We need a substrate jig for the ion beam etchers we sell: a bare carrier that takes six 2-inch silicon wafers (50.8 mm, 0.28 thick, 15.9 flat) and has them all etched from one side in one run. Operators load it on a bench in gloves, carry it over by hand and bolt it in. Between runs they want to see each etched face without unloading the wafer or turning the jig over: one finger, under 10 N, and it stays put when they let go. One position must be recognisable from any side of the bench, so wafers get logged in order.

It has to fit two machines. One has a spindle head 90 mm across with a 50 mm spigot, 3 high, and three M8 screws on a 68 mm circle; the source sits below, beside the head. The other has a stage that tilts up to 45 degrees and holds the jig by its back on three stand-offs, 16 across and 80 long, with spigots for 10 mm holes on the same circle. Both turn at up to 20 rpm, and the jig must swing inside a 280 mm circle. At least a 40 mm circle of every wafer must get etched. Keep it under 2 kg. Anything that sticks up should survive a 50 N knock, and the handles a 50 N snatch. It lives at 1e-7 mbar in stray argon ions and gets an alkaline ultrasonic wash, so no trapped air, zinc, paint, grease or nylon. Resist must stay below 100 °C through a ten-minute etch at 0.1 W/cm², starting from room temperature.

We'll build about 20 a year. We have mills, lathes, a sheet metal shop and welders, and regular suppliers for castings, mouldings, ceramics, plating, heat treatment and catalogue parts.

**Design reasoning**

**Getting six faces into the beam, and then into view**

The beam comes from below and the operator stands above. That conflict sets the layout. A single round plate with six windows would be stiff and simple, but the etched faces could only be seen by turning it over. Six loose carriers could be lifted out, but each would need a latch to stay flat on a tilted stage. So each wafer gets its own hinged petal.

The hinges can sit at the hub or on an outer ring. A ring only 8 mm wide, enough for a hinge lug, takes the span from 246 to 262 mm. It also needs spokes, and the petals pass each other 0.8 mm apart near their roots. I hinge at the hub.

The spindle head reaches 45 mm from the axis. With wafer centres at 88 mm and 46 mm windows, the windows begin at 65 mm, 20 mm clear of the head. The petal tips end at 123 mm.

The hub is a hexagon 95 mm across flats with a 50 H7 bore for the spigot. The M8 screws pass through 10 mm holes in the hub and in a 3 mm centre plate let flush into it. They clamp 6.5 mm of solid metal from either face, so one hub suits both machines.

**Holding a wafer without marking it**

Spring clips would press on points and carry little heat in vacuum. Instead the wafer lies face down on a ledge in a 51.5 mm pocket that keys its flat. A 2 mm backing plate closes the frame with three M2 screws and presses a silicone ring on the wafer's rim. The pocket is 1.1 deep; less 0.28 of wafer, that leaves 0.82 for a 1 mm pad, an 18 % squeeze. The plate seats on the frame's floor, so the screws can't crush the wafer.

The ledge is 1.4 thick with a 0.6 bevel below. At 45 degrees it shades 0.8 mm of wafer; without the bevel it would be 1.4.

The frame is 6 mm thick and sits 3 mm above the hub's underside, which keeps the windows off the bench. Argon erodes frames, so the hinge ears belong to a separate bracket held by two M3 screws from below. Ears milled in one with the frame would need 11 mm stock and a dismantled hinge at each change.

**A hinge that holds without a latch**

A detent gives fixed angles and a return spring fights the operator, so I use friction. Each bracket straddles two hub lugs on two 3 mm pivot screws, with spring washers under the head, between ear and lug, and under the nut. I estimate 53 N per washer at 0.35 mm squeeze. Four ear faces × 53 N × 0.3 × 2.2 mm gives 140 N mm. A petal of about 175 g with its centre some 38 mm out needs about 65. A finger at the post, 61 mm from the axis, then lifts with (140 + 65) / 61 = 3.4 N. Downward, the frame's root meets the hub's side and the petal stops level.

Five plates carry a short turned post. The sixth carries a flat stalk with a 32 mm disc, which marks the odd position. The disc's underside is 66 mm above the hub's underside and the handles reach about 64, so they don't hide it. Its top is at 71 mm. The stage face lies at 86.5, which leaves 15.5 mm.

**Carrying it level**

The stalk and disc weigh about 50 g more than a post, which puts some 43 N mm of imbalance about the handle rod. A single bail would let the jig tip. Two bails on one rod, pinched together, stand on toes behind the rod and hold it level with about 1 N. Wave washers keep them up when released.

Those toes decide the rod's size and material. A 50 N knock at the top of a handle, 50 mm from the rod's axis, makes 500 N on a toe 5 mm from it. The set screw presses the rod on the bottom of a 4.2 mm hole, so at first it is held there, 6 mm from the toe's arm, and not at the block's face. A 3 mm rod would see 500 × 6 / 2.65 = 1,130 MPa and bend; a 4 mm rod sees 500 × 6 / 6.28 = 478 MPa. 304 yields near 215; aged 17-4PH (H1150) yields near 725. The centre bush is 4 mm high, as the rod would touch a 5 mm one. The pivot screws get the same steel: an outward knock on the disc puts about 195 N on each, 3.25 mm from the lug's face, or roughly 240 MPa. Everything else made in metal is 304, because aluminium suffers in an alkaline wash.

**Making twenty a year**

No die or mould pays at 20 jigs, or 120 petals. Frames are milled from both sides, with recess corners of 2.5 mm or more for the cutter. The hub starts as a laser-cut ring and is milled, with each pair of lugs drilled in line. Centre plate, backing plates, stalk and arms are laser cut, each in one thickness. Brackets, blocks and grips are milled from bar; posts, disc, bush and pivot screws are turned. The rod is sawn from bright bar and chamfered, and the pads are laser cut from sheet.

The other screws, the washers and the all-metal nuts are bought. Nuts and plate screws are silver plated against galling. Thirteen plate screws have cap heads and five have ultra-low heads. Welds are short and leave each fit open at one side to pump out; the grips' blind holes have vents.

Assembly runs from the weldments outward:
1. Weld handles, centre plate and lids, passivate them, and stick on the pads.
2. Screw the centre plate into the hub, then fit handles, wave washers, rod and set screws.
3. Screw each bracket lightly to its frame and offer it to its lugs. Drawing the first pivot tight flattens its washer to 0.8 and opens the other gap to 1.7, so a free 1.6 washer drops in.
4. Set both nuts, level the petal on a block with its root on the hub, and tighten the bracket screws.
5. Lay in the wafers and screw down the lids.

**Against the brief**

- Six wafers, both mounts: met.
- 280 mm circle: met, 246 mm.
- Under 2 kg: met, about 1.55 kg. Six frames at 88 g and six plates at 67 g make 0.93 kg of it; the hub adds 0.24.
- 40 mm etched: met. At 45 degrees, with the wafer 0.35 off centre, 46 − 1.6 − 0.7 = 43.7 mm stays lit.
- Faces in view: met. Post petals swing 111 degrees or more with the handles standing, the disc's petal 81.5. Neighbours collide at 31 degrees, so petals go up singly or alternately.
- Under 10 N, and stays put: 3.4 N at a post and about 4 N at the disc by sum. Dry friction in clean steel varies, so this is to be tested.
- 20 rpm and tilt: holds by sum, to be tested with the same friction. The heaviest petal needs about 93 N mm in any attitude against 140, and rotation adds under 0.1 N.
- Odd position recognisable: met.
- Loading in gloves: not shown. The 18 M2 screws take 1.5 and 1.3 mm keys and must be tried with gloves on; if they can't be handled, the lids need captive or larger screws.
- 50 N snatch: met by sum. At worst one handle is pulled back against its toe, as in the knock below: the rod sees 478 MPa against 725, and the toe's arm 50 × 50 / 21.8 = 115 against 215.
- 50 N knock: pivots and rod met by sum. The rod sees 478 MPa against 725 and is still to be tested. The stalk sees 50 × 61.5 / 40 = 77 MPa and its plate at least 82, against 215 for 304; the peak beside the plate's slot has yet to be worked out before release. The small fillets at the stalk's foot are another weak spot, estimated at 100 MPa, and are to be tested.
- Below 100 °C: 52 cm² of petal takes 5.2 W. Over 600 s into 78 J/K that is 40 K, plus roughly 10 K across pad and wafer, so about 70 °C. To be tested. Nothing is water cooled, so repeated or stronger etches need pauses.
- Vacuum and wash: no banned materials, and no unvented blind holes in the jig by itself. On the spindle head, the M8 holes and the centre plate's M3 holes are covered at both ends and would pump out only past threads and flat joints. That is trapped air, so a groove 2 mm wide and 0.5 deep runs along the hub's underside from each of these six holes to its edge, which lies outside the head. Pump-down is still to be tested there, and the silicone pads' outgassing at 1e-7 mbar on both machines. The pads come off before each wash and are replaced.

Two costs in service remain. Loading means 18 small screws. The three screws of the centre plate lie under hinge nuts, so removing it means opening three hinges first.

design.py (build123d, millimetres) builds the pieces and their assembly, and ends with product, the parts list, where each made piece names the folder of its shop programs. Its other words: bodies: what moves as one, the first standing still; joins: how the copies of a body hold; joints: a tree, each at 0 in the pose drawn; holds_by: the pair that keeps a setting, or hand, or load; stops: copies that meet at the end of a range; order: each copy with the way it comes from, and how far; show: about six seconds of the product at work; stands: false if it is held, hung or bolted down; mounted: what a wall, door or bench holds; prop: only held or worked on; part_of: the larger machine; yearly: how many are made in a year; spec: the ratings, loads, sizes and flows of such a product; tolerances: datums, sizes and fits that matter, by piece.

FILE: design.py
"""Six-petal substrate jig for an ion beam etcher, in passivated stainless steel.

The handle side is the back. The beam comes from -Z and meets all six wafers through their windows while the petals lie flat.
The etcher holds the hub alone, a flange that its three M8 screws clamp from either face: on a spindle head 90 across,
which the petals overhang, or, with its back to a tilting stage, on three stand-offs 16 across and 80 long
"""
from math import cos, radians, sin, sqrt, tan

from build123d import *


STEEL = "stainless steel 304"
PIN_STEEL = "stainless steel 17-4PH"  # bar bought aged (H1150): the pins bear the leverage of the stops and run dry in 304
M2, M2_CORE, M2_CLEAR, M2_SINK = 2, 1.6, 2.4, 4.8
M3, M3_CORE, M3_CLEAR, M3_SINK = 3, 2.5, 3.4, 6.8
M3_MOUTH = 3.8  # chamfer at the mouth of an M3 hole
SUNK_HEAD = 2.24  # ISO 10642: head over thread diameter
EDGE = 0.4

# Bought screws: thread, length, (head diameter, head height,) key
PLATE_SCREW, LOW_SCREW, BRACKET_SCREW = (M2, 4, 3.8, 2, 1.5), (M2, 4, 4, 1.1, 1.3), (M3, 8, 5.5, 3, 2.5)
TAB_SCREW, GRIP_SCREW = (M3, 6, 2), (M2, 6, 1.3)

# Hub and centre plate; APOTHEM is from the jig's axis to a flat
HUB_APOTHEM = 47.5
HUB_T = 6.5
REGISTER_D, REGISTER_LEAD_IN = 50, 1.5  # H7, centres the jig on the spindle head's spigot
SEAT_APOTHEM, SEAT_R, SEAT_PLAY, CENTRE_T = 37.5, 6.5, 0.2, 3
TAB_W, TAB_AT = 9, 42  # under every second hinge
MOUNT_D, MOUNT_AT = 10, 34  # ISO 273 coarse holes for M8, through plate and hub, so that the screws clamp solid metal
GROOVE_W, GROOVE_DEPTH = 2, 0.5  # under the hub, to vent the six holes that a spindle head covers
BUSH_D, BUSH_H = 9, 4
BUSH_SEAT, BUSH_PLAY, BUSH_BORE = 7, 0.05, 4  # the bore vents the room over the spigot

# Petals; AT is from the jig's axis along the petal, HALF across it
PETALS = range(30, 360, 60)
FRAME_T, RIM, TIP_R = 6, 2, 123
FRAME_Z = 3  # the windows stay clear of the loading bench
PETAL_HALF, SHOULDER_AT, MITRE_AT, MITRE_GAP = 36.5, 76, 59.5, 0.8
MITRE_R, SHOULDER_R, CORNER_R = 10, 40, 4
RECESS_AT, RECESS_HALF, RECESS_ROOT_R, RECESS_TIP_R = 56.5, 31.5, 5, 2.5
FLOOR_T, PLATE_T, PLATE_PLAY = 2.5, 2, 0.25
SIDE_SCREW_HALF, SIDE_SCREW_AT, TIP_SCREW_AT = 32, 92, 118.5
WAFER_D, WAFER_T, WAFER_FLAT = 50.8, 0.28, 15.9  # SEMI M1 two-inch wafer
WAFER_AT, POCKET_PLAY, POCKET_DEPTH, POCKET_LEAD_IN, POCKET_R = 88, 0.35, 1.1, 0.8, 8  # wafer pocket 51.5, which keys the flat
FLAT_ANGLE, NOTCH_W, NOTCH_AT, NOTCH_UNDER = 45, 8, 33, 0.5  # a notch at the flat lets tweezers under the wafer
WINDOW_D, WINDOW_BEVEL = 46, 0.6  # bevelled to let a slanting beam in
# The pad is drawn free; squeezed 18 %, it presses the wafer's rim on the ledge with about 40 N and leads its heat into the petal.
PAD_D, PAD_BORE, PAD_T, PAD_GAP = 50, 44, 1, 16  # the room behind the wafer pumps out through the gap and the notch
POST_AT, POST_H, POST_D, POST_HEAD_D, POST_HEAD_H = 104.5, 11.5, 6.5, 8.5, 3
SPIGOT_D, SPIGOT_PLAY, SPIGOT_SINK = 4, 0.2, 6  # two stitches lie in the countersink below, with the fit open between them
TENON_W, TENON_L, TENON_PLAY = 11, 1, 0.5  # two fillets lie in the slot below, along its sides, with its ends open
STALK_AT, STALK_W, STALK_H = 101, 15, 59.5
STALK_T = 4
DISC_D, DISC_CROWN, DISC_EDGE_R = 32, 1, 1
DISC_T, DISC_SEAT_D, DISC_SEAT_DEPTH = 4, 16, 1  # the seat centres it on the stalk

# Hinges
HINGE_AT = 43.5
LUG_HALF, LUG_T, LUG_OVER, LUG_CHAMFER = 7.4, 4, 3, 1.5
BRACKET_T, BRACKET_CHAMFER, EAR_T, CROSSBAR_AT = 5, 1, 4, 49
BRACKET_SCREW_HALF, BRACKET_SCREW_AT = 11, 52.5
COUNTERBORE_D, COUNTERBORE_DEPTH = 6, 3.4
PIVOT_HOLE, PIVOT_L, PIVOT_THREAD = 3.1, 16.3, 6
PIVOT_HEAD_D, PIVOT_HEAD_H, SLOT_W, SLOT_DEPTH = 4.6, 3.3, 0.8, 1
WASHER_BORE, WASHER_W, WASHER_T, WASHER_FREE, WASHER_TURN = 3.1, 1.3, 0.8, 1.6, 0.98  # DIN 127 B
WASHER_SQUEEZE = 0.35  # 53 N on each face of an ear holds a petal's angle; the lock nut sets the thrust on the outer face
NUT_AF, NUT_H, NUT_HEX_H, NUT_CROWN_D = 5.5, 3.7, 2.4, 5.2  # DIN 980

# Handles; the arm's and grip's sizes are from the rod's axis
ROD_D, ROD_L, ROD_UP, ROD_HOLE, ROD_LEAD_IN = 4, 53, 7, 4.2, 0.6
BLOCK_W, BLOCK_T, BLOCK_H, BLOCK_CHAMFER = 10.5, 7.5, 13.5, 2
ARM_T, ARM_W, ARM_L, ARM_OFFSET, ARM_BOSS_R = 3, 6.6, 50, 7, 6.3
HEEL_CHAMFER, ARM_TIP_R = 2, 2.5
TOE_W, TOE_AT = 2.5, 5  # behind each block: pinched handles stand on their toes and carry the jig level
GRIP_L, GRIP_T, GRIP_H, GRIP_CHAMFER, GRIP_SCREW_AT = 31, 6, 10, 1.5, 46.5
GRIP_THREAD, GRIP_DRILL, VENT_D, VENT_AT = 4.5, 6.5, 1, 5.7  # vented blind holes
WAVE_D, WAVE_T, WAVE_GAP, SET_SCREW_L = 8, 0.5, 0.7, 3  # wave washers, drawn flat and 0.9 high when free, hold the handles up
HANDLES = [(0, 10), (180, 5)]  # side, and lean from upright

# Degrees to the stops. Petals are raised singly or alternately, to inspect the etched faces; two neighbours meet at 31
PETAL_SWING = [113.5, 119.2, 111.4, 111.4, 118.6, 81.5]
HANDLE_SHUT, HANDLE_OPEN = -4, 52.8  # from upright

WASHER_H = WASHER_FREE - WASHER_SQUEEZE
LUG_W = 2 * (HUB_APOTHEM - HINGE_AT)
EAR_HALF = LUG_HALF + LUG_T + WASHER_H
BRACKET_HALF = EAR_HALF + EAR_T
HINGE_Z = FRAME_Z + FRAME_T + BRACKET_T / 2
HUB_H = HINGE_Z + LUG_OVER
PLATE_Z = FRAME_Z + FLOOR_T
SEAT_Z = HUB_T - CENTRE_T
ROD_Z = HUB_T + ROD_UP
BLOCK_HALF = GRIP_L / 2 + 1.5 * ARM_T + WAVE_GAP
GRIP_TOP = ARM_L - GRIP_SCREW_AT - EDGE
PLATE_SCREWS = [(-SIDE_SCREW_HALF, SIDE_SCREW_AT - WAFER_AT), (0, TIP_SCREW_AT - WAFER_AT), (SIDE_SCREW_HALF, SIDE_SCREW_AT - WAFER_AT)]
BRACKET_SCREWS = [(s * BRACKET_SCREW_HALF, BRACKET_SCREW_AT - WAFER_AT) for s in (-1, 1)]
UP = (Align.CENTER, Align.CENTER, Align.MIN)
DOWN = (Align.CENTER, Align.CENTER, Align.MAX)


def hexagon(apothem, radius=0):
    with BuildSketch() as sketch:
        RegularPolygon(apothem, 6, major_radius=False)
        if radius:
            fillet(sketch.vertices(), radius)
    return sketch.sketch


def seat_outline(play=0):
    """The hub's seat with its three tab slots; less the play, the centre plate."""
    with BuildSketch() as sketch:
        add(hexagon(SEAT_APOTHEM - play, SEAT_R - play))
        with PolarLocations(TAB_AT / 2, 3, PETALS[0]):
            SlotCenterToCenter(TAB_AT, TAB_W - 2 * play)
    return sketch.sketch


def leaf(side, tip_r, corner_r):
    """A petal's shape about the wafer's centre: one side as (half, at, radius) from the root, and a tip that is round about the jig's axis."""
    half = side[-1][0]
    side = [*side, (half, sqrt(tip_r**2 - half**2), corner_r)]
    right = [(x, at - WAFER_AT) for x, at, _ in side]
    left = [(-x, y) for x, y in reversed(right)]
    with BuildSketch() as sketch:
        with BuildLine():
            Polyline(*left, *right)
            ThreePointArc(right[-1], (0, tip_r - WAFER_AT), left[0])
        make_face()
        for _, at, radius in side:
            if radius:
                fillet([v for v in sketch.vertices() if abs(v.Y + WAFER_AT - at) < 0.01], radius)
    return sketch.sketch


def frame_outline():
    root, mitre = (at * tan(radians(30)) - MITRE_GAP / 2 / cos(radians(30)) for at in (HUB_APOTHEM, MITRE_AT))
    return leaf([(root, HUB_APOTHEM, 0), (mitre, MITRE_AT, MITRE_R), (PETAL_HALF, SHOULDER_AT, SHOULDER_R)], TIP_R, CORNER_R)


def recess_outline(play=0):
    """The recess inside a frame's rim; less the play, the backing plate."""
    side = [(RECESS_HALF - play, RECESS_AT + play, RECESS_ROOT_R - play), (PETAL_HALF - RIM - play, SHOULDER_AT, SHOULDER_R)]
    return leaf(side, TIP_R - RIM - play, RECESS_TIP_R - play)


def wafer_outline(play=0):
    """A wafer with its flat; with the play, its pocket."""
    with BuildSketch() as sketch:
        Circle(WAFER_D / 2 + play)
        split(bisect_by=Plane.YZ.offset(sqrt(WAFER_D**2 - WAFER_FLAT**2) / 2 + play), keep=Keep.BOTTOM)
        if play:
            fillet(sketch.vertices(), POCKET_R)
    return Rot(0, 0, FLAT_ANGLE) * sketch.sketch


def notch_outline():
    with BuildSketch() as sketch, PolarLocations(NOTCH_AT / 2, 1, FLAT_ANGLE):
        SlotCenterToCenter(NOTCH_AT, NOTCH_W)
    return sketch.sketch


def make_hub():
    with BuildPart() as lug:
        Box(LUG_W, LUG_T, HUB_H - HUB_T, align=UP)
        chamfer(lug.edges().filter_by(Axis.Y).group_by(Axis.Z)[-1], LUG_CHAMFER)
        with Locations(Location((0, 0, HINGE_Z - HUB_T), (90, 0, 0))):
            Hole(PIVOT_HOLE / 2)
    with BuildPart() as hub:
        extrude(hexagon(HUB_APOTHEM), HUB_T)
        with BuildSketch(Plane.XY.offset(SEAT_Z)):
            add(seat_outline())
        extrude(amount=CENTRE_T, mode=Mode.SUBTRACT)
        with Locations(Rot(180, 0, 0)):
            CounterSinkHole(REGISTER_D / 2, REGISTER_D / 2 + REGISTER_LEAD_IN, counter_sink_angle=90)
        with PolarLocations(MOUNT_AT, 3):
            Hole(MOUNT_D / 2)
        with PolarLocations(TAB_AT, 3, PETALS[0]):
            Hole(M3 / 2)
        for at, angle in ((MOUNT_AT, 0), (TAB_AT, PETALS[0])):
            with PolarLocations(at, 3, angle):
                Box(HUB_APOTHEM, GROOVE_W, GROOVE_DEPTH, align=(Align.MIN, Align.CENTER, Align.MIN), mode=Mode.SUBTRACT)
        with PolarLocations(HINGE_AT, len(PETALS), PETALS[0]), Locations([(0, s * (LUG_HALF + LUG_T / 2), HUB_T) for s in (-1, 1)]):
            add(lug.part)
    return hub.part


def make_centre_plate():
    with BuildPart() as plate:
        extrude(seat_outline(SEAT_PLAY), CENTRE_T)
        Hole(BUSH_SEAT / 2)
        with Locations((0, 0, CENTRE_T)):
            with PolarLocations(MOUNT_AT, 3):
                CounterSinkHole(MOUNT_D / 2, MOUNT_D / 2 + EDGE, counter_sink_angle=90)
            with PolarLocations(TAB_AT, 3, PETALS[0]):
                CounterSinkHole(M3_CLEAR / 2, M3_SINK / 2, counter_sink_angle=90)
    return plate.part


def make_centre_bush():
    with BuildPart() as bush:
        Cylinder(BUSH_D / 2, BUSH_H, align=UP)
        Cylinder((BUSH_SEAT - BUSH_PLAY) / 2, CENTRE_T, align=DOWN)
        rims = bush.edges().filter_by(GeomType.CIRCLE).sort_by(Axis.Z)
        chamfer([rims[0], rims[-1]], EDGE)
        Hole(BUSH_BORE / 2)
    return bush.part


def make_pivot_block():
    with BuildPart() as block:
        Box(BLOCK_W, BLOCK_T, BLOCK_H, align=UP)
        chamfer(block.edges().filter_by(Axis.Y).group_by(Axis.Z)[-1], BLOCK_CHAMFER)
        with Locations(Location((0, BLOCK_T / 2, ROD_UP), (-90, 0, 0))):
            CounterSinkHole(ROD_HOLE / 2, ROD_HOLE / 2 + EDGE, counter_sink_angle=90)
        with Locations((0, 0, BLOCK_H)):
            CounterSinkHole(M3 / 2, M3_MOUTH / 2, BLOCK_H - ROD_UP, counter_sink_angle=90)
    return block.part


def make_handle_rod():
    with BuildPart() as rod:
        Cylinder(ROD_D / 2, ROD_L)
        chamfer(rod.edges().filter_by(GeomType.CIRCLE), ROD_LEAD_IN)
    return rod.part


def make_handle_arm(outward=1, toe=False):
    """Countersunk on the face that looks outward along Z, away from the grip."""
    with BuildPart() as arm:
        with BuildSketch() as outline:
            with Locations((ARM_OFFSET, 0)):
                Rectangle(ARM_W, ARM_L, align=(Align.CENTER, Align.MIN))
            fillet(outline.vertices().group_by(Axis.Y)[-1], ARM_TIP_R)
            chamfer(outline.vertices().group_by(Axis.Y)[0].sort_by(Axis.X)[-1], HEEL_CHAMFER)
            Rectangle(ARM_OFFSET, ARM_BOSS_R, align=Align.MIN)
            Circle(ARM_BOSS_R)
            if toe:
                with Locations(Rot(0, 0, HANDLE_SHUT) * Pos(-TOE_AT, -ROD_UP)):
                    Rectangle(TOE_W, ROD_UP, align=Align.MIN)
        extrude(amount=ARM_T / 2, both=True)
        Hole(ROD_HOLE / 2)
        with Locations(Location((ARM_OFFSET, GRIP_SCREW_AT, outward * ARM_T / 2), (90 - 90 * outward, 0, 0))):
            CounterSinkHole(M2_CLEAR / 2, M2_SINK / 2, ARM_T, counter_sink_angle=90)
    return arm.part


def make_stop_arm():
    return make_handle_arm(outward=-1, toe=True)


def make_grip():
    with BuildPart() as grip:
        with Locations((0, 0, GRIP_TOP)):
            Box(GRIP_T, GRIP_L, GRIP_H, align=DOWN)
        chamfer(grip.edges().filter_by(Axis.Y).group_by(Axis.Z)[-1], GRIP_CHAMFER)
        for s in (-1, 1):
            with Locations(Location((0, s * GRIP_L / 2, 0), (-90 * s, 0, 0))):
                CounterBoreHole(M2_CORE / 2, M2 / 2, GRIP_THREAD, GRIP_DRILL)
            with Locations((0, s * (GRIP_L / 2 - VENT_AT), 0)):
                Cylinder(VENT_D / 2, GRIP_H, align=DOWN, mode=Mode.SUBTRACT)
    return grip.part


def make_petal_frame():
    with BuildPart() as frame:
        extrude(frame_outline(), FRAME_T)
        with BuildSketch(Plane.XY.offset(FLOOR_T)):
            add(recess_outline())
        extrude(amount=FRAME_T, mode=Mode.SUBTRACT)
        with BuildSketch(Plane.XY.offset(FLOOR_T)):
            add(wafer_outline(POCKET_PLAY))
        extrude(amount=-POCKET_DEPTH, mode=Mode.SUBTRACT)
        chamfer(frame.edges(Select.LAST).group_by(Axis.Z)[-1], POCKET_LEAD_IN)
        with BuildSketch(Plane.XY.offset(FLOOR_T)):
            add(notch_outline())
        extrude(amount=-POCKET_DEPTH - NOTCH_UNDER, mode=Mode.SUBTRACT)
        with Locations(Rot(180, 0, 0)):
            CounterSinkHole(WINDOW_D / 2, WINDOW_D / 2 + WINDOW_BEVEL, counter_sink_angle=90)
        with Locations(PLATE_SCREWS):
            Hole(M2 / 2)
        with Locations(BRACKET_SCREWS), Locations(Rot(180, 0, 0)):
            CounterBoreHole(M3_CLEAR / 2, COUNTERBORE_D / 2, COUNTERBORE_DEPTH)
    return frame.part


def make_backing_plate():
    with BuildPart() as plate:
        extrude(recess_outline(PLATE_PLAY), PLATE_T)
        with Locations(PLATE_SCREWS):
            Hole(M2_CLEAR / 2)
        with Locations(Location((0, POST_AT - WAFER_AT, 0), (180, 0, 0))):
            CounterSinkHole(SPIGOT_D / 2, SPIGOT_SINK / 2, counter_sink_angle=90)
    return plate.part


def make_stalk_plate():
    with BuildPart() as plate:
        with BuildSketch():
            add(recess_outline(PLATE_PLAY))
            with Locations((0, STALK_AT - WAFER_AT)):
                Rectangle(TENON_W + TENON_PLAY, STALK_T + TENON_PLAY, mode=Mode.SUBTRACT)
        extrude(amount=PLATE_T)
        with Locations(PLATE_SCREWS):
            Hole(M2_CLEAR / 2)
    return plate.part


def make_thermal_pad():
    with BuildPart() as pad:
        with BuildSketch():
            Circle(PAD_D / 2)
            Circle(PAD_BORE / 2, mode=Mode.SUBTRACT)
            with PolarLocations(PAD_D / 2, 1, FLAT_ANGLE):
                Rectangle(PAD_D, PAD_GAP, mode=Mode.SUBTRACT)
        extrude(amount=PAD_T)
    return pad.part


def make_post():
    with BuildPart() as post:
        with Locations((0, 0, POST_H)):
            Cylinder(POST_HEAD_D / 2, POST_HEAD_H, align=DOWN)
        chamfer(post.edges().filter_by(GeomType.CIRCLE), EDGE)
        Cylinder(POST_D / 2, POST_H, align=UP)
        Cylinder((SPIGOT_D - SPIGOT_PLAY) / 2, PLATE_T, align=DOWN)
    return post.part


def make_stalk():
    with BuildPart() as stalk:
        with BuildSketch():
            Rectangle(STALK_W, STALK_H, align=(Align.CENTER, Align.MIN))
            Rectangle(TENON_W, TENON_L, align=(Align.CENTER, Align.MAX))
        extrude(amount=STALK_T / 2, both=True)
    return stalk.part


def make_disc():
    with BuildPart() as disc:
        with BuildSketch(Plane.XZ) as section:
            with BuildLine():
                Polyline((0, DISC_T + DISC_CROWN), (0, 0), (DISC_D / 2, 0), (DISC_D / 2, DISC_T))
                TangentArc((0, DISC_T + DISC_CROWN), (DISC_D / 2, DISC_T), tangent=(1, 0))
            make_face()
            fillet(section.vertices().group_by(Axis.X)[-1].sort_by(Axis.Y)[-1], DISC_EDGE_R)
            chamfer(section.vertices().group_by(Axis.X)[-1].sort_by(Axis.Y)[0], EDGE)
        revolve(axis=Axis.Z)
        Cylinder(DISC_SEAT_D / 2, DISC_SEAT_DEPTH, align=UP, mode=Mode.SUBTRACT)
    return disc.part


def make_hinge_bracket():
    """About the hinge's axis, which is X; the crossbar lies toward +Y."""
    with BuildPart() as bracket:
        with BuildSketch(), Locations((0, -LUG_W / 2)):
            Rectangle(2 * BRACKET_HALF, RECESS_AT - HINGE_AT + LUG_W / 2, align=(Align.CENTER, Align.MIN))
            Rectangle(2 * EAR_HALF, CROSSBAR_AT - HINGE_AT + LUG_W / 2, align=(Align.CENTER, Align.MIN), mode=Mode.SUBTRACT)
        extrude(amount=BRACKET_T / 2, both=True)
        across = bracket.edges().filter_by(Axis.X).group_by(Axis.Y)
        chamfer([*across[0], across[-1].sort_by(Axis.Z)[-1]], BRACKET_CHAMFER)
        with Locations(Rot(0, 90, 0)):
            Hole(PIVOT_HOLE / 2)
        with Locations([(s * BRACKET_SCREW_HALF, BRACKET_SCREW_AT - HINGE_AT, BRACKET_T / 2) for s in (-1, 1)]):
            CounterSinkHole(M3 / 2, M3_MOUTH / 2, counter_sink_angle=90)
    return bracket.part


def make_pivot_screw():
    """Threaded M3 at the tip only, so that the ear turns on a plain shank."""
    with BuildPart() as screw:
        Cylinder(PIVOT_HEAD_D / 2, PIVOT_HEAD_H, align=UP)
        Cylinder(M3 / 2, PIVOT_L, align=DOWN)
        rims = screw.edges().filter_by(GeomType.CIRCLE).sort_by(Axis.Z)
        chamfer([rims[0], rims[-1]], EDGE)
        with Locations((0, 0, PIVOT_HEAD_H)):
            Box(PIVOT_HEAD_D, SLOT_W, SLOT_DEPTH, align=DOWN, mode=Mode.SUBTRACT)
    return screw.part


def make_cap_screw(d, length, head_d, head_h, key):
    with BuildPart() as screw:
        Cylinder(head_d / 2, head_h, align=UP)
        Cylinder(d / 2, length, align=DOWN)
        rims = screw.edges().filter_by(GeomType.CIRCLE).sort_by(Axis.Z)
        chamfer([rims[0], rims[-1]], d / 10)
        with BuildSketch(Plane.XY.offset(head_h)):
            add(hexagon(key / 2))
        extrude(amount=-0.6 * head_h, mode=Mode.SUBTRACT)
    return screw.part


def make_countersunk_screw(d, length, key):
    with BuildPart() as screw:
        Cone(d / 2, SUNK_HEAD * d / 2, (SUNK_HEAD - 1) * d / 2, align=DOWN)
        Cylinder(d / 2, length, align=DOWN)
        extrude(hexagon(key / 2), -0.4 * d, mode=Mode.SUBTRACT)
    return screw.part


def make_set_screw():
    with BuildPart() as screw:
        Cylinder(M3 / 2, SET_SCREW_L, align=DOWN)
        chamfer(screw.edges().sort_by(Axis.Z)[0], EDGE)
        extrude(hexagon(M3 / 4), -0.4 * M3, mode=Mode.SUBTRACT)
    return screw.part


def make_lock_nut():
    with BuildPart() as nut:
        Cylinder(NUT_CROWN_D / 2, NUT_H, align=UP)
        fillet(nut.edges().sort_by(Axis.Z)[-1], 2 * EDGE)
        extrude(hexagon(NUT_AF / 2, EDGE), NUT_HEX_H)
        Hole(M3 / 2)
    return nut.part


def make_spring_washer():
    rise = WASHER_H - WASHER_T
    with BuildPart() as washer:
        with BuildLine():
            Helix(rise / WASHER_TURN, rise, WASHER_BORE / 2, lefthand=True)
        with BuildSketch(Plane.XZ), Locations((WASHER_BORE / 2, 0)):
            Rectangle(WASHER_W, WASHER_T, align=Align.MIN)
        sweep(is_frenet=True)
    return washer.part


def make_wave_washer():
    with BuildPart() as washer:
        Cylinder(WAVE_D / 2, WAVE_T, align=UP)
        Hole(ROD_HOLE / 2)
    return washer.part


def make_wafer():
    with BuildPart() as wafer:
        extrude(wafer_outline(), WAFER_T)
    return wafer.part


def on_petal(angle, at, z):
    """A place on a petal's centre line, with +Y outward."""
    return Rot(0, 0, angle - 90) * Pos(0, at, z)


def on_pivots(half):
    """A place on each of the twelve pivots, with +Z toward the screw's head."""
    return [on_petal(a, HINGE_AT, HINGE_Z) * Rot(0, 90 * s, 0) * Pos(0, 0, half) for a in PETALS for s in (-1, 1)]


def on_handles(x=0, z=0):
    """A place in the middle plane of each handle; the two are alike and staggered by one arm's thickness."""
    return [Rot(0, 0, side) * Pos(0, ARM_T / 2, ROD_Z) * Rot(0, lean, 0) * Pos(x, 0, z) for side, lean in HANDLES]


PLATE_HOLES = [(a, hole) for a in PETALS for hole in reversed(PLATE_SCREWS)]
CAP_HOLES, LOW_HOLES = PLATE_HOLES[:-5], PLATE_HOLES[-5:]

if __name__ == "__main__":
    frame, plate, post, wafer, bracket = make_petal_frame(), make_backing_plate(), make_post(), make_wafer(), make_hinge_bracket()
    block, arm, stop_arm, grip, pivot = make_pivot_block(), make_handle_arm(), make_stop_arm(), make_grip(), make_pivot_screw()
    washer, wave, nut, set_screw, pad = make_spring_washer(), make_wave_washer(), make_lock_nut(), make_set_screw(), make_thermal_pad()
    plate_screw, low_screw, bracket_screw = make_cap_screw(*PLATE_SCREW), make_cap_screw(*LOW_SCREW), make_cap_screw(*BRACKET_SCREW)
    tab_screw, grip_screw = make_countersunk_screw(*TAB_SCREW), make_countersunk_screw(*GRIP_SCREW)
    ends = [Rot(-90, 0, 0), Rot(90, 0, 0)]
    assembly = Compound(children=[
        Location() * make_hub(),  # Hub-1
        Pos(0, 0, SEAT_Z) * make_centre_plate(),  # Centre plate-1
        Pos(0, 0, HUB_T) * make_centre_bush(),  # Centre bush-1
        *[at * Pos(0, 0, HUB_T - (M3_SINK - SUNK_HEAD * M3) / 2) * tab_screw for at in PolarLocations(TAB_AT, 3, PETALS[0])],  # Tab screw
        *[Rot(0, 0, side) * Pos(0, BLOCK_HALF + BLOCK_T / 2, HUB_T) * block for side, _ in HANDLES],  # Pivot block
        Pos(0, 0, ROD_Z) * ends[0] * make_handle_rod(),  # Handle rod-1
        *[Pos(0, s * (BLOCK_HALF + BLOCK_T / 2), ROD_Z + ROD_D / 2 + SET_SCREW_L) * set_screw for s in (1, -1)],  # Set screw
        *[Pos(0, 0, ROD_Z) * end * Pos(0, 0, BLOCK_HALF - (WAVE_GAP + WAVE_T) / 2) * wave for end in ends],  # Wave washer
        *[at * Pos(0, -(GRIP_L + ARM_T) / 2, 0) * Rot(90, 0, 0) * arm for at in on_handles()],  # Handle arm
        *[at * Pos(0, (GRIP_L + ARM_T) / 2, 0) * Rot(90, 0, 0) * stop_arm for at in on_handles()],  # Stop arm
        *[at * grip for at in on_handles(ARM_OFFSET, GRIP_SCREW_AT)],  # Grip
        *[at * end * Pos(0, 0, GRIP_L / 2 + ARM_T - (M2_SINK - SUNK_HEAD * M2) / 2) * grip_screw for at in on_handles(ARM_OFFSET, GRIP_SCREW_AT) for end in ends],  # Grip screw
        *[on_petal(a, WAFER_AT, FRAME_Z) * frame for a in PETALS],  # Petal frame
        *[on_petal(a, HINGE_AT, HINGE_Z) * bracket for a in PETALS],  # Hinge bracket
        *[on_petal(a, WAFER_AT, FRAME_Z + COUNTERBORE_DEPTH) * Pos(hole) * Rot(180, 0, 0) * bracket_screw for a in PETALS for hole in BRACKET_SCREWS],  # Bracket screw
        *[at * Rot(0, 0, 90) * pivot for at in on_pivots(BRACKET_HALF + WASHER_H)],  # Pivot screw
        *[at * washer for row in zip(on_pivots(BRACKET_HALF), on_pivots(LUG_HALF + LUG_T), on_pivots(LUG_HALF - WASHER_H)) for at in row],  # Spring washer
        *[at * Rot(180, 0, 0) * nut for at in on_pivots(LUG_HALF - WASHER_H)],  # Lock nut
        *[on_petal(a, WAFER_AT, PLATE_Z - POCKET_DEPTH) * wafer for a in PETALS],  # Wafer
        *[on_petal(a, WAFER_AT, PLATE_Z - PAD_T) * pad for a in PETALS],  # Thermal pad
        *[on_petal(a, WAFER_AT, PLATE_Z) * plate for a in PETALS[:-1]],  # Backing plate
        *[on_petal(a, POST_AT, PLATE_Z + PLATE_T) * post for a in PETALS[:-1]],  # Post
        on_petal(PETALS[-1], WAFER_AT, PLATE_Z) * make_stalk_plate(),  # Stalk plate-1
        on_petal(PETALS[-1], STALK_AT, PLATE_Z + PLATE_T) * Rot(90, 0, 0) * make_stalk(),  # Stalk-1
        on_petal(PETALS[-1], STALK_AT, PLATE_Z + PLATE_T + STALK_H - DISC_SEAT_DEPTH) * make_disc(),  # Disc-1
        *[on_petal(a, WAFER_AT, PLATE_Z + PLATE_T) * Pos(hole) * plate_screw for a, hole in CAP_HOLES],  # Plate screw
        *[on_petal(a, WAFER_AT, PLATE_Z + PLATE_T) * Pos(hole) * low_screw for a, hole in LOW_HOLES],  # Low plate screw
    ])


def copies(name, n, each):
    """The copies of a piece that belong to petal, pivot or handle n."""
    return [f"{name}-{each * (n - 1) + k + 1}" for k in range(each)]


def arms(n):
    return [f"Stop arm-{n}", f"Handle arm-{n}"]


def lid(n):
    return [f"Backing plate-{n}", f"Post-{n}"] if n < len(PETALS) else ["Stalk plate-1", "Stalk-1", "Disc-1"]


def lid_screws(angle):
    return [f"{name}-{k}" for name, holes in (("Plate screw", CAP_HOLES), ("Low plate screw", LOW_HOLES)) for k, (a, _) in enumerate(holes, 1) if a == angle]


def polar(angle, r=1, z=0):
    return [r * cos(radians(angle)), r * sin(radians(angle)), z]


def put(names, way=(0, 0, 1), travel=30):
    return {"put": names, "from": way, "travel": travel}


def handle_group(n, way):
    steps = [{"put": [f"Grip-{n}"]}]
    for s, arm, screw in zip((way, -way), arms(n), copies("Grip screw", n, 2)):
        steps += [put([arm], (0, s, 0)), put([screw], (0, s, 0))]
    return {"group": f"handle {n}", "steps": steps}


def lid_group(n):
    first, *rest = lid(n)
    return {"group": f"lid {n}", "steps": [{"put": [first]}, *[put([name]) for name in rest], put([f"Thermal pad-{n}"], (0, 0, -1))]}


def hinge_steps(n, a):
    """The first pivot is drawn tight, which flattens its washers and opens the other ear's gap to 1.7 for a free washer.
    Then both nuts are set, and the bracket screws are tightened with the petal level on a setting block and its root against the hub."""
    steps = [
        {"group": f"frame {n}", "steps": [{"put": [f"Petal frame-{n}"]}, put([f"Hinge bracket-{n}"]), put(copies("Bracket screw", n, 2), (0, 0, -1))]},
        put([f"@frame {n}"], polar(a)),
    ]
    for k, side in ((2 * n - 1, 90), (2 * n, -90)):
        steps += [put(copies("Spring washer", k, 3)),  # the outer one rides in on the screw; the others and the nut are held in line for it
                  put([f"Lock nut-{k}"]),
                  {"put": [f"Pivot screw-{k}"], "path": [polar(a + side, PIVOT_L + 0.2), [0, 0, 30]]}]
    return steps


MADE = ["Hub", "Centre plate", "Centre bush", "Pivot block", "Handle rod", "Handle arm", "Stop arm", "Grip", "Petal frame",
        "Backing plate", "Stalk plate", "Post", "Stalk", "Disc", "Hinge bracket", "Pivot screw"]
PINS = ["Handle rod", "Pivot screw"]
BRIGHT = {"material": STEEL, "finish": "stainless steel"}
NUMBERED = list(enumerate(PETALS, 1))
AT_WAFER = [name for n, _ in NUMBERED for name in (f"Petal frame-{n}", f"Thermal pad-{n}")]
UPPER_STOPS = [("Post-1", "Grip-1"), ("Backing plate-2", "Stop arm-1"), ("Post-3", "Grip-2"),
               ("Post-4", "Grip-2"), ("Backing plate-5", "Stop arm-2"), ("Disc-1", "Grip-2")]

product = {
    "name": "Ion beam etch substrate jig",
    "part_of": "ion beam etcher",
    "stands": False, "mounted": ["Hub-1"],  # bolted to the etcher at work; on the loading bench it lies on its hub
    "yearly": 20,
    "pieces": {
        **{name: {"folder": name.lower().replace(" ", "_"), **BRIGHT, "material": PIN_STEEL if name in PINS else STEEL} for name in MADE},
        # Low-outgassing thermal sheet, 1.5 W/mK, Shore 00 50, self-adhesive toward the plate and dry toward the wafer
        "Thermal pad": {"folder": "thermal_pad", "material": "silicone", "finish": "grey rubber"},
        "Tab screw": {"bought": "ISO10642 M3x6", **BRIGHT},
        "Grip screw": {"bought": "ISO10642 M2x6", **BRIGHT},
        "Bracket screw": {"bought": "ISO4762 M3x8", **BRIGHT},
        "Plate screw": {"bought": "ISO4762 M2x4, A2, silver plated", **BRIGHT},  # plated against galling: they come out at each load
        "Low plate screw": {"bought": "ultra-low head socket screw M2x4, A2, silver plated", **BRIGHT,
                            "threads": [{"male": True, "d": M2, "pitch": 0.4, "from": [0, 0, 0], "to": [0, 0, -LOW_SCREW[1]]}]},
        "Set screw": {"bought": "ISO4026 M3x3", **BRIGHT},
        "Wave washer": {"bought": "DIN137 M4", "material": "stainless spring steel 301", "finish": "stainless steel"},
        "Spring washer": {"bought": "spring lock washer M3, DIN 127 B, 3.1 x 5.7 x 0.8", "material": "stainless spring steel 301", "finish": "stainless steel"},
        "Lock nut": {"bought": "all-metal lock nut M3, DIN 980, A2, silver plated", **BRIGHT,
                     "threads": [{"male": False, "d": M3, "pitch": 0.5, "from": [0, 0, 0], "to": [0, 0, NUT_H]}]},
        "Wafer": {"bought": "silicon wafer 50.8 x 0.28", "material": "silicon", "finish": "chrome", "grams": 1.3, "prop": True},
    },
    "bodies": {
        "hub": ["Hub-1"],
        **{f"petal {n}": [f"Petal frame-{n}", f"Hinge bracket-{n}", f"Wafer-{n}", f"Thermal pad-{n}", *copies("Bracket screw", n, 2), *lid(n), *lid_screws(a)] for n, a in NUMBERED},
        **{f"handle {n}": [f"Grip-{n}", *arms(n), *copies("Grip screw", n, 2)] for n in (1, 2)},
    },
    "joins": [  # all welds are TIG, and leave each joint open at one side to pump out
        ["Centre bush-1", "Centre plate-1", "weld"],  # two stitches from below
        *[[f"Pivot block-{n}", "Centre plate-1", "weld"] for n in (1, 2)],  # set on the rod, to the finished handles' width plus two WAVE_GAP
        *[[name, f"Grip-{n}", "weld"] for n in (1, 2) for name in arms(n)],  # tacks, once the screws are tight; beads undrawn
        *[[*pair, "weld"] for n, _ in NUMBERED for pair in zip(lid(n)[1:], lid(n))],  # the plate is clamped flat on a copper chill; beads undrawn
        *[[f"Thermal pad-{n}", lid(n)[0], "glue"] for n, _ in NUMBERED],  # by its own silicone adhesive
    ],
    "joints": [
        *[{"name": f"petal {n}", "type": "hinge", "on": "hub", "moves": f"petal {n}", "at": polar(a, HINGE_AT, HINGE_Z), "axis": polar(a - 90),
           "range": [0, PETAL_SWING[n - 1]], "holds_by": [copies("Spring washer", n, 6)[0], f"Hinge bracket-{n}"]} for n, a in NUMBERED],
        *[{"name": f"handle {n}", "type": "hinge", "on": "hub", "moves": f"handle {n}", "at": [0, 0, ROD_Z], "axis": polar(side + 90),
           "range": [HANDLE_SHUT - lean, HANDLE_OPEN - lean], "holds_by": [f"Wave washer-{n}", f"Stop arm-{n}"]} for n, (side, lean) in enumerate(HANDLES, 1)],
    ],
    "stops": [
        *[{"joint": f"petal {n}", "at": 0, "between": [f"Petal frame-{n}", "Hub-1"]} for n, _ in NUMBERED],
        *[{"joint": f"petal {n}", "at": PETAL_SWING[n - 1], "between": UPPER_STOPS[n - 1]} for n, _ in NUMBERED],
        *[{"joint": f"handle {n}", "at": HANDLE_OPEN - lean, "between": [f"Handle arm-{n}", "Centre plate-1"]} for n, (_, lean) in enumerate(HANDLES, 1)],
        *[{"joint": f"handle {n}", "at": HANDLE_SHUT - lean, "between": [f"Stop arm-{n}", "Centre plate-1"]} for n, (_, lean) in enumerate(HANDLES, 1)],
    ],
    "order": [  # the weldments are finished and passivated first, before the pads go on; the wafers go in last
        handle_group(1, 1),
        handle_group(2, -1),
        {"group": "centre", "steps": [{"put": ["Centre plate-1"]}, put(["Centre bush-1"]), put(copies("Pivot block", 1, 2))]},
        *[lid_group(n) for n, _ in NUMBERED],
        {"put": ["Hub-1"]},
        put(["@centre"]),
        put(copies("Tab screw", 1, 3)),
        put(["@handle 1"], (1, 0, 1), 60),
        put(["@handle 2"], (-1, 0, 1), 60),
        put(copies("Wave washer", 1, 2), travel=60),
        put(["Handle rod-1"], (0, 1, 0), 80),
        put(copies("Set screw", 1, 2)),
        *[step for n, a in NUMBERED for step in hinge_steps(n, a)],
        *[put(names) for n, a in NUMBERED for names in ([f"Wafer-{n}"], [f"@lid {n}"], lid_screws(a))],
    ],
    "show": [
        {"move": {f"handle {n}": HANDLE_SHUT - lean for n, (_, lean) in enumerate(HANDLES, 1)}, "seconds": 0.8},
        {"move": {"petal 1": 90, "petal 3": 90, "petal 5": 90}, "seconds": 1.4},
        {"move": {"petal 1": 0, "petal 3": 0, "petal 5": 0}, "seconds": 1},
        {"move": {"petal 2": 90, "petal 4": 90, "petal 6": 60}, "seconds": 1.4},
        {"move": {"petal 2": 0, "petal 4": 0, "petal 6": 0}, "seconds": 1},
        {"move": {"handle 1": 0, "handle 2": 0}, "seconds": 0.6},
    ],
    "tolerances": {
        "Hub": {"general": "ISO 2768-fH", "datums": [[0, MOUNT_AT, 0], [REGISTER_D / 2, 0, SEAT_Z - EDGE]],
                "features": [{"at": [REGISTER_D / 2, 0, SEAT_Z - EDGE], "size": "H7"}]},
        "Petal frame": {"general": "ISO 2768-mK", "datums": [[-SIDE_SCREW_HALF, 0, FLOOR_T]],  # the ledge sets the pad's squeeze
                        "features": [{"at": [-(WINDOW_D + WAFER_D) / 4, 0, FLOOR_T - POCKET_DEPTH], "place": 0.03, "ra": 0.8}]},
    },
    "spec": {
        "size": [None, 2 * TIP_R, None], "grams": 1550,
        "mates": [*[[f"Petal frame-{n}", "wafer pocket 50.8", polar(a, WAFER_AT, PLATE_Z - POCKET_DEPTH), [0, 0, 1]] for n, a in NUMBERED],
                  ["Hub-1", f"PCD {2 * MOUNT_AT}", [0, 0, 0], [0, 0, -1]],  # on a spindle head
                  ["Centre plate-1", f"PCD {2 * MOUNT_AT}", [0, 0, HUB_T], [0, 0, 1]]],  # on a stage's stand-offs
        # The whole jig stands in the vacuum and no wall bears a pressure; "wetted" is what touches the wafers
        "vacuum": ["Hub-1", "Centre plate-1", *AT_WAFER], "mbar": 1e-7, "bake_c": 100, "wetted": AT_WAFER, "meets": ["Ar ion beam"],
        "wafer": WAFER_D, "range_c": [20, 100], "celsius": [20, 100], "rpm": 20,
        "loads": [{"on": f"Grip-{n}", "newtons": 25, "way": [0, 0, 1]} for n in (1, 2)],
    },
}
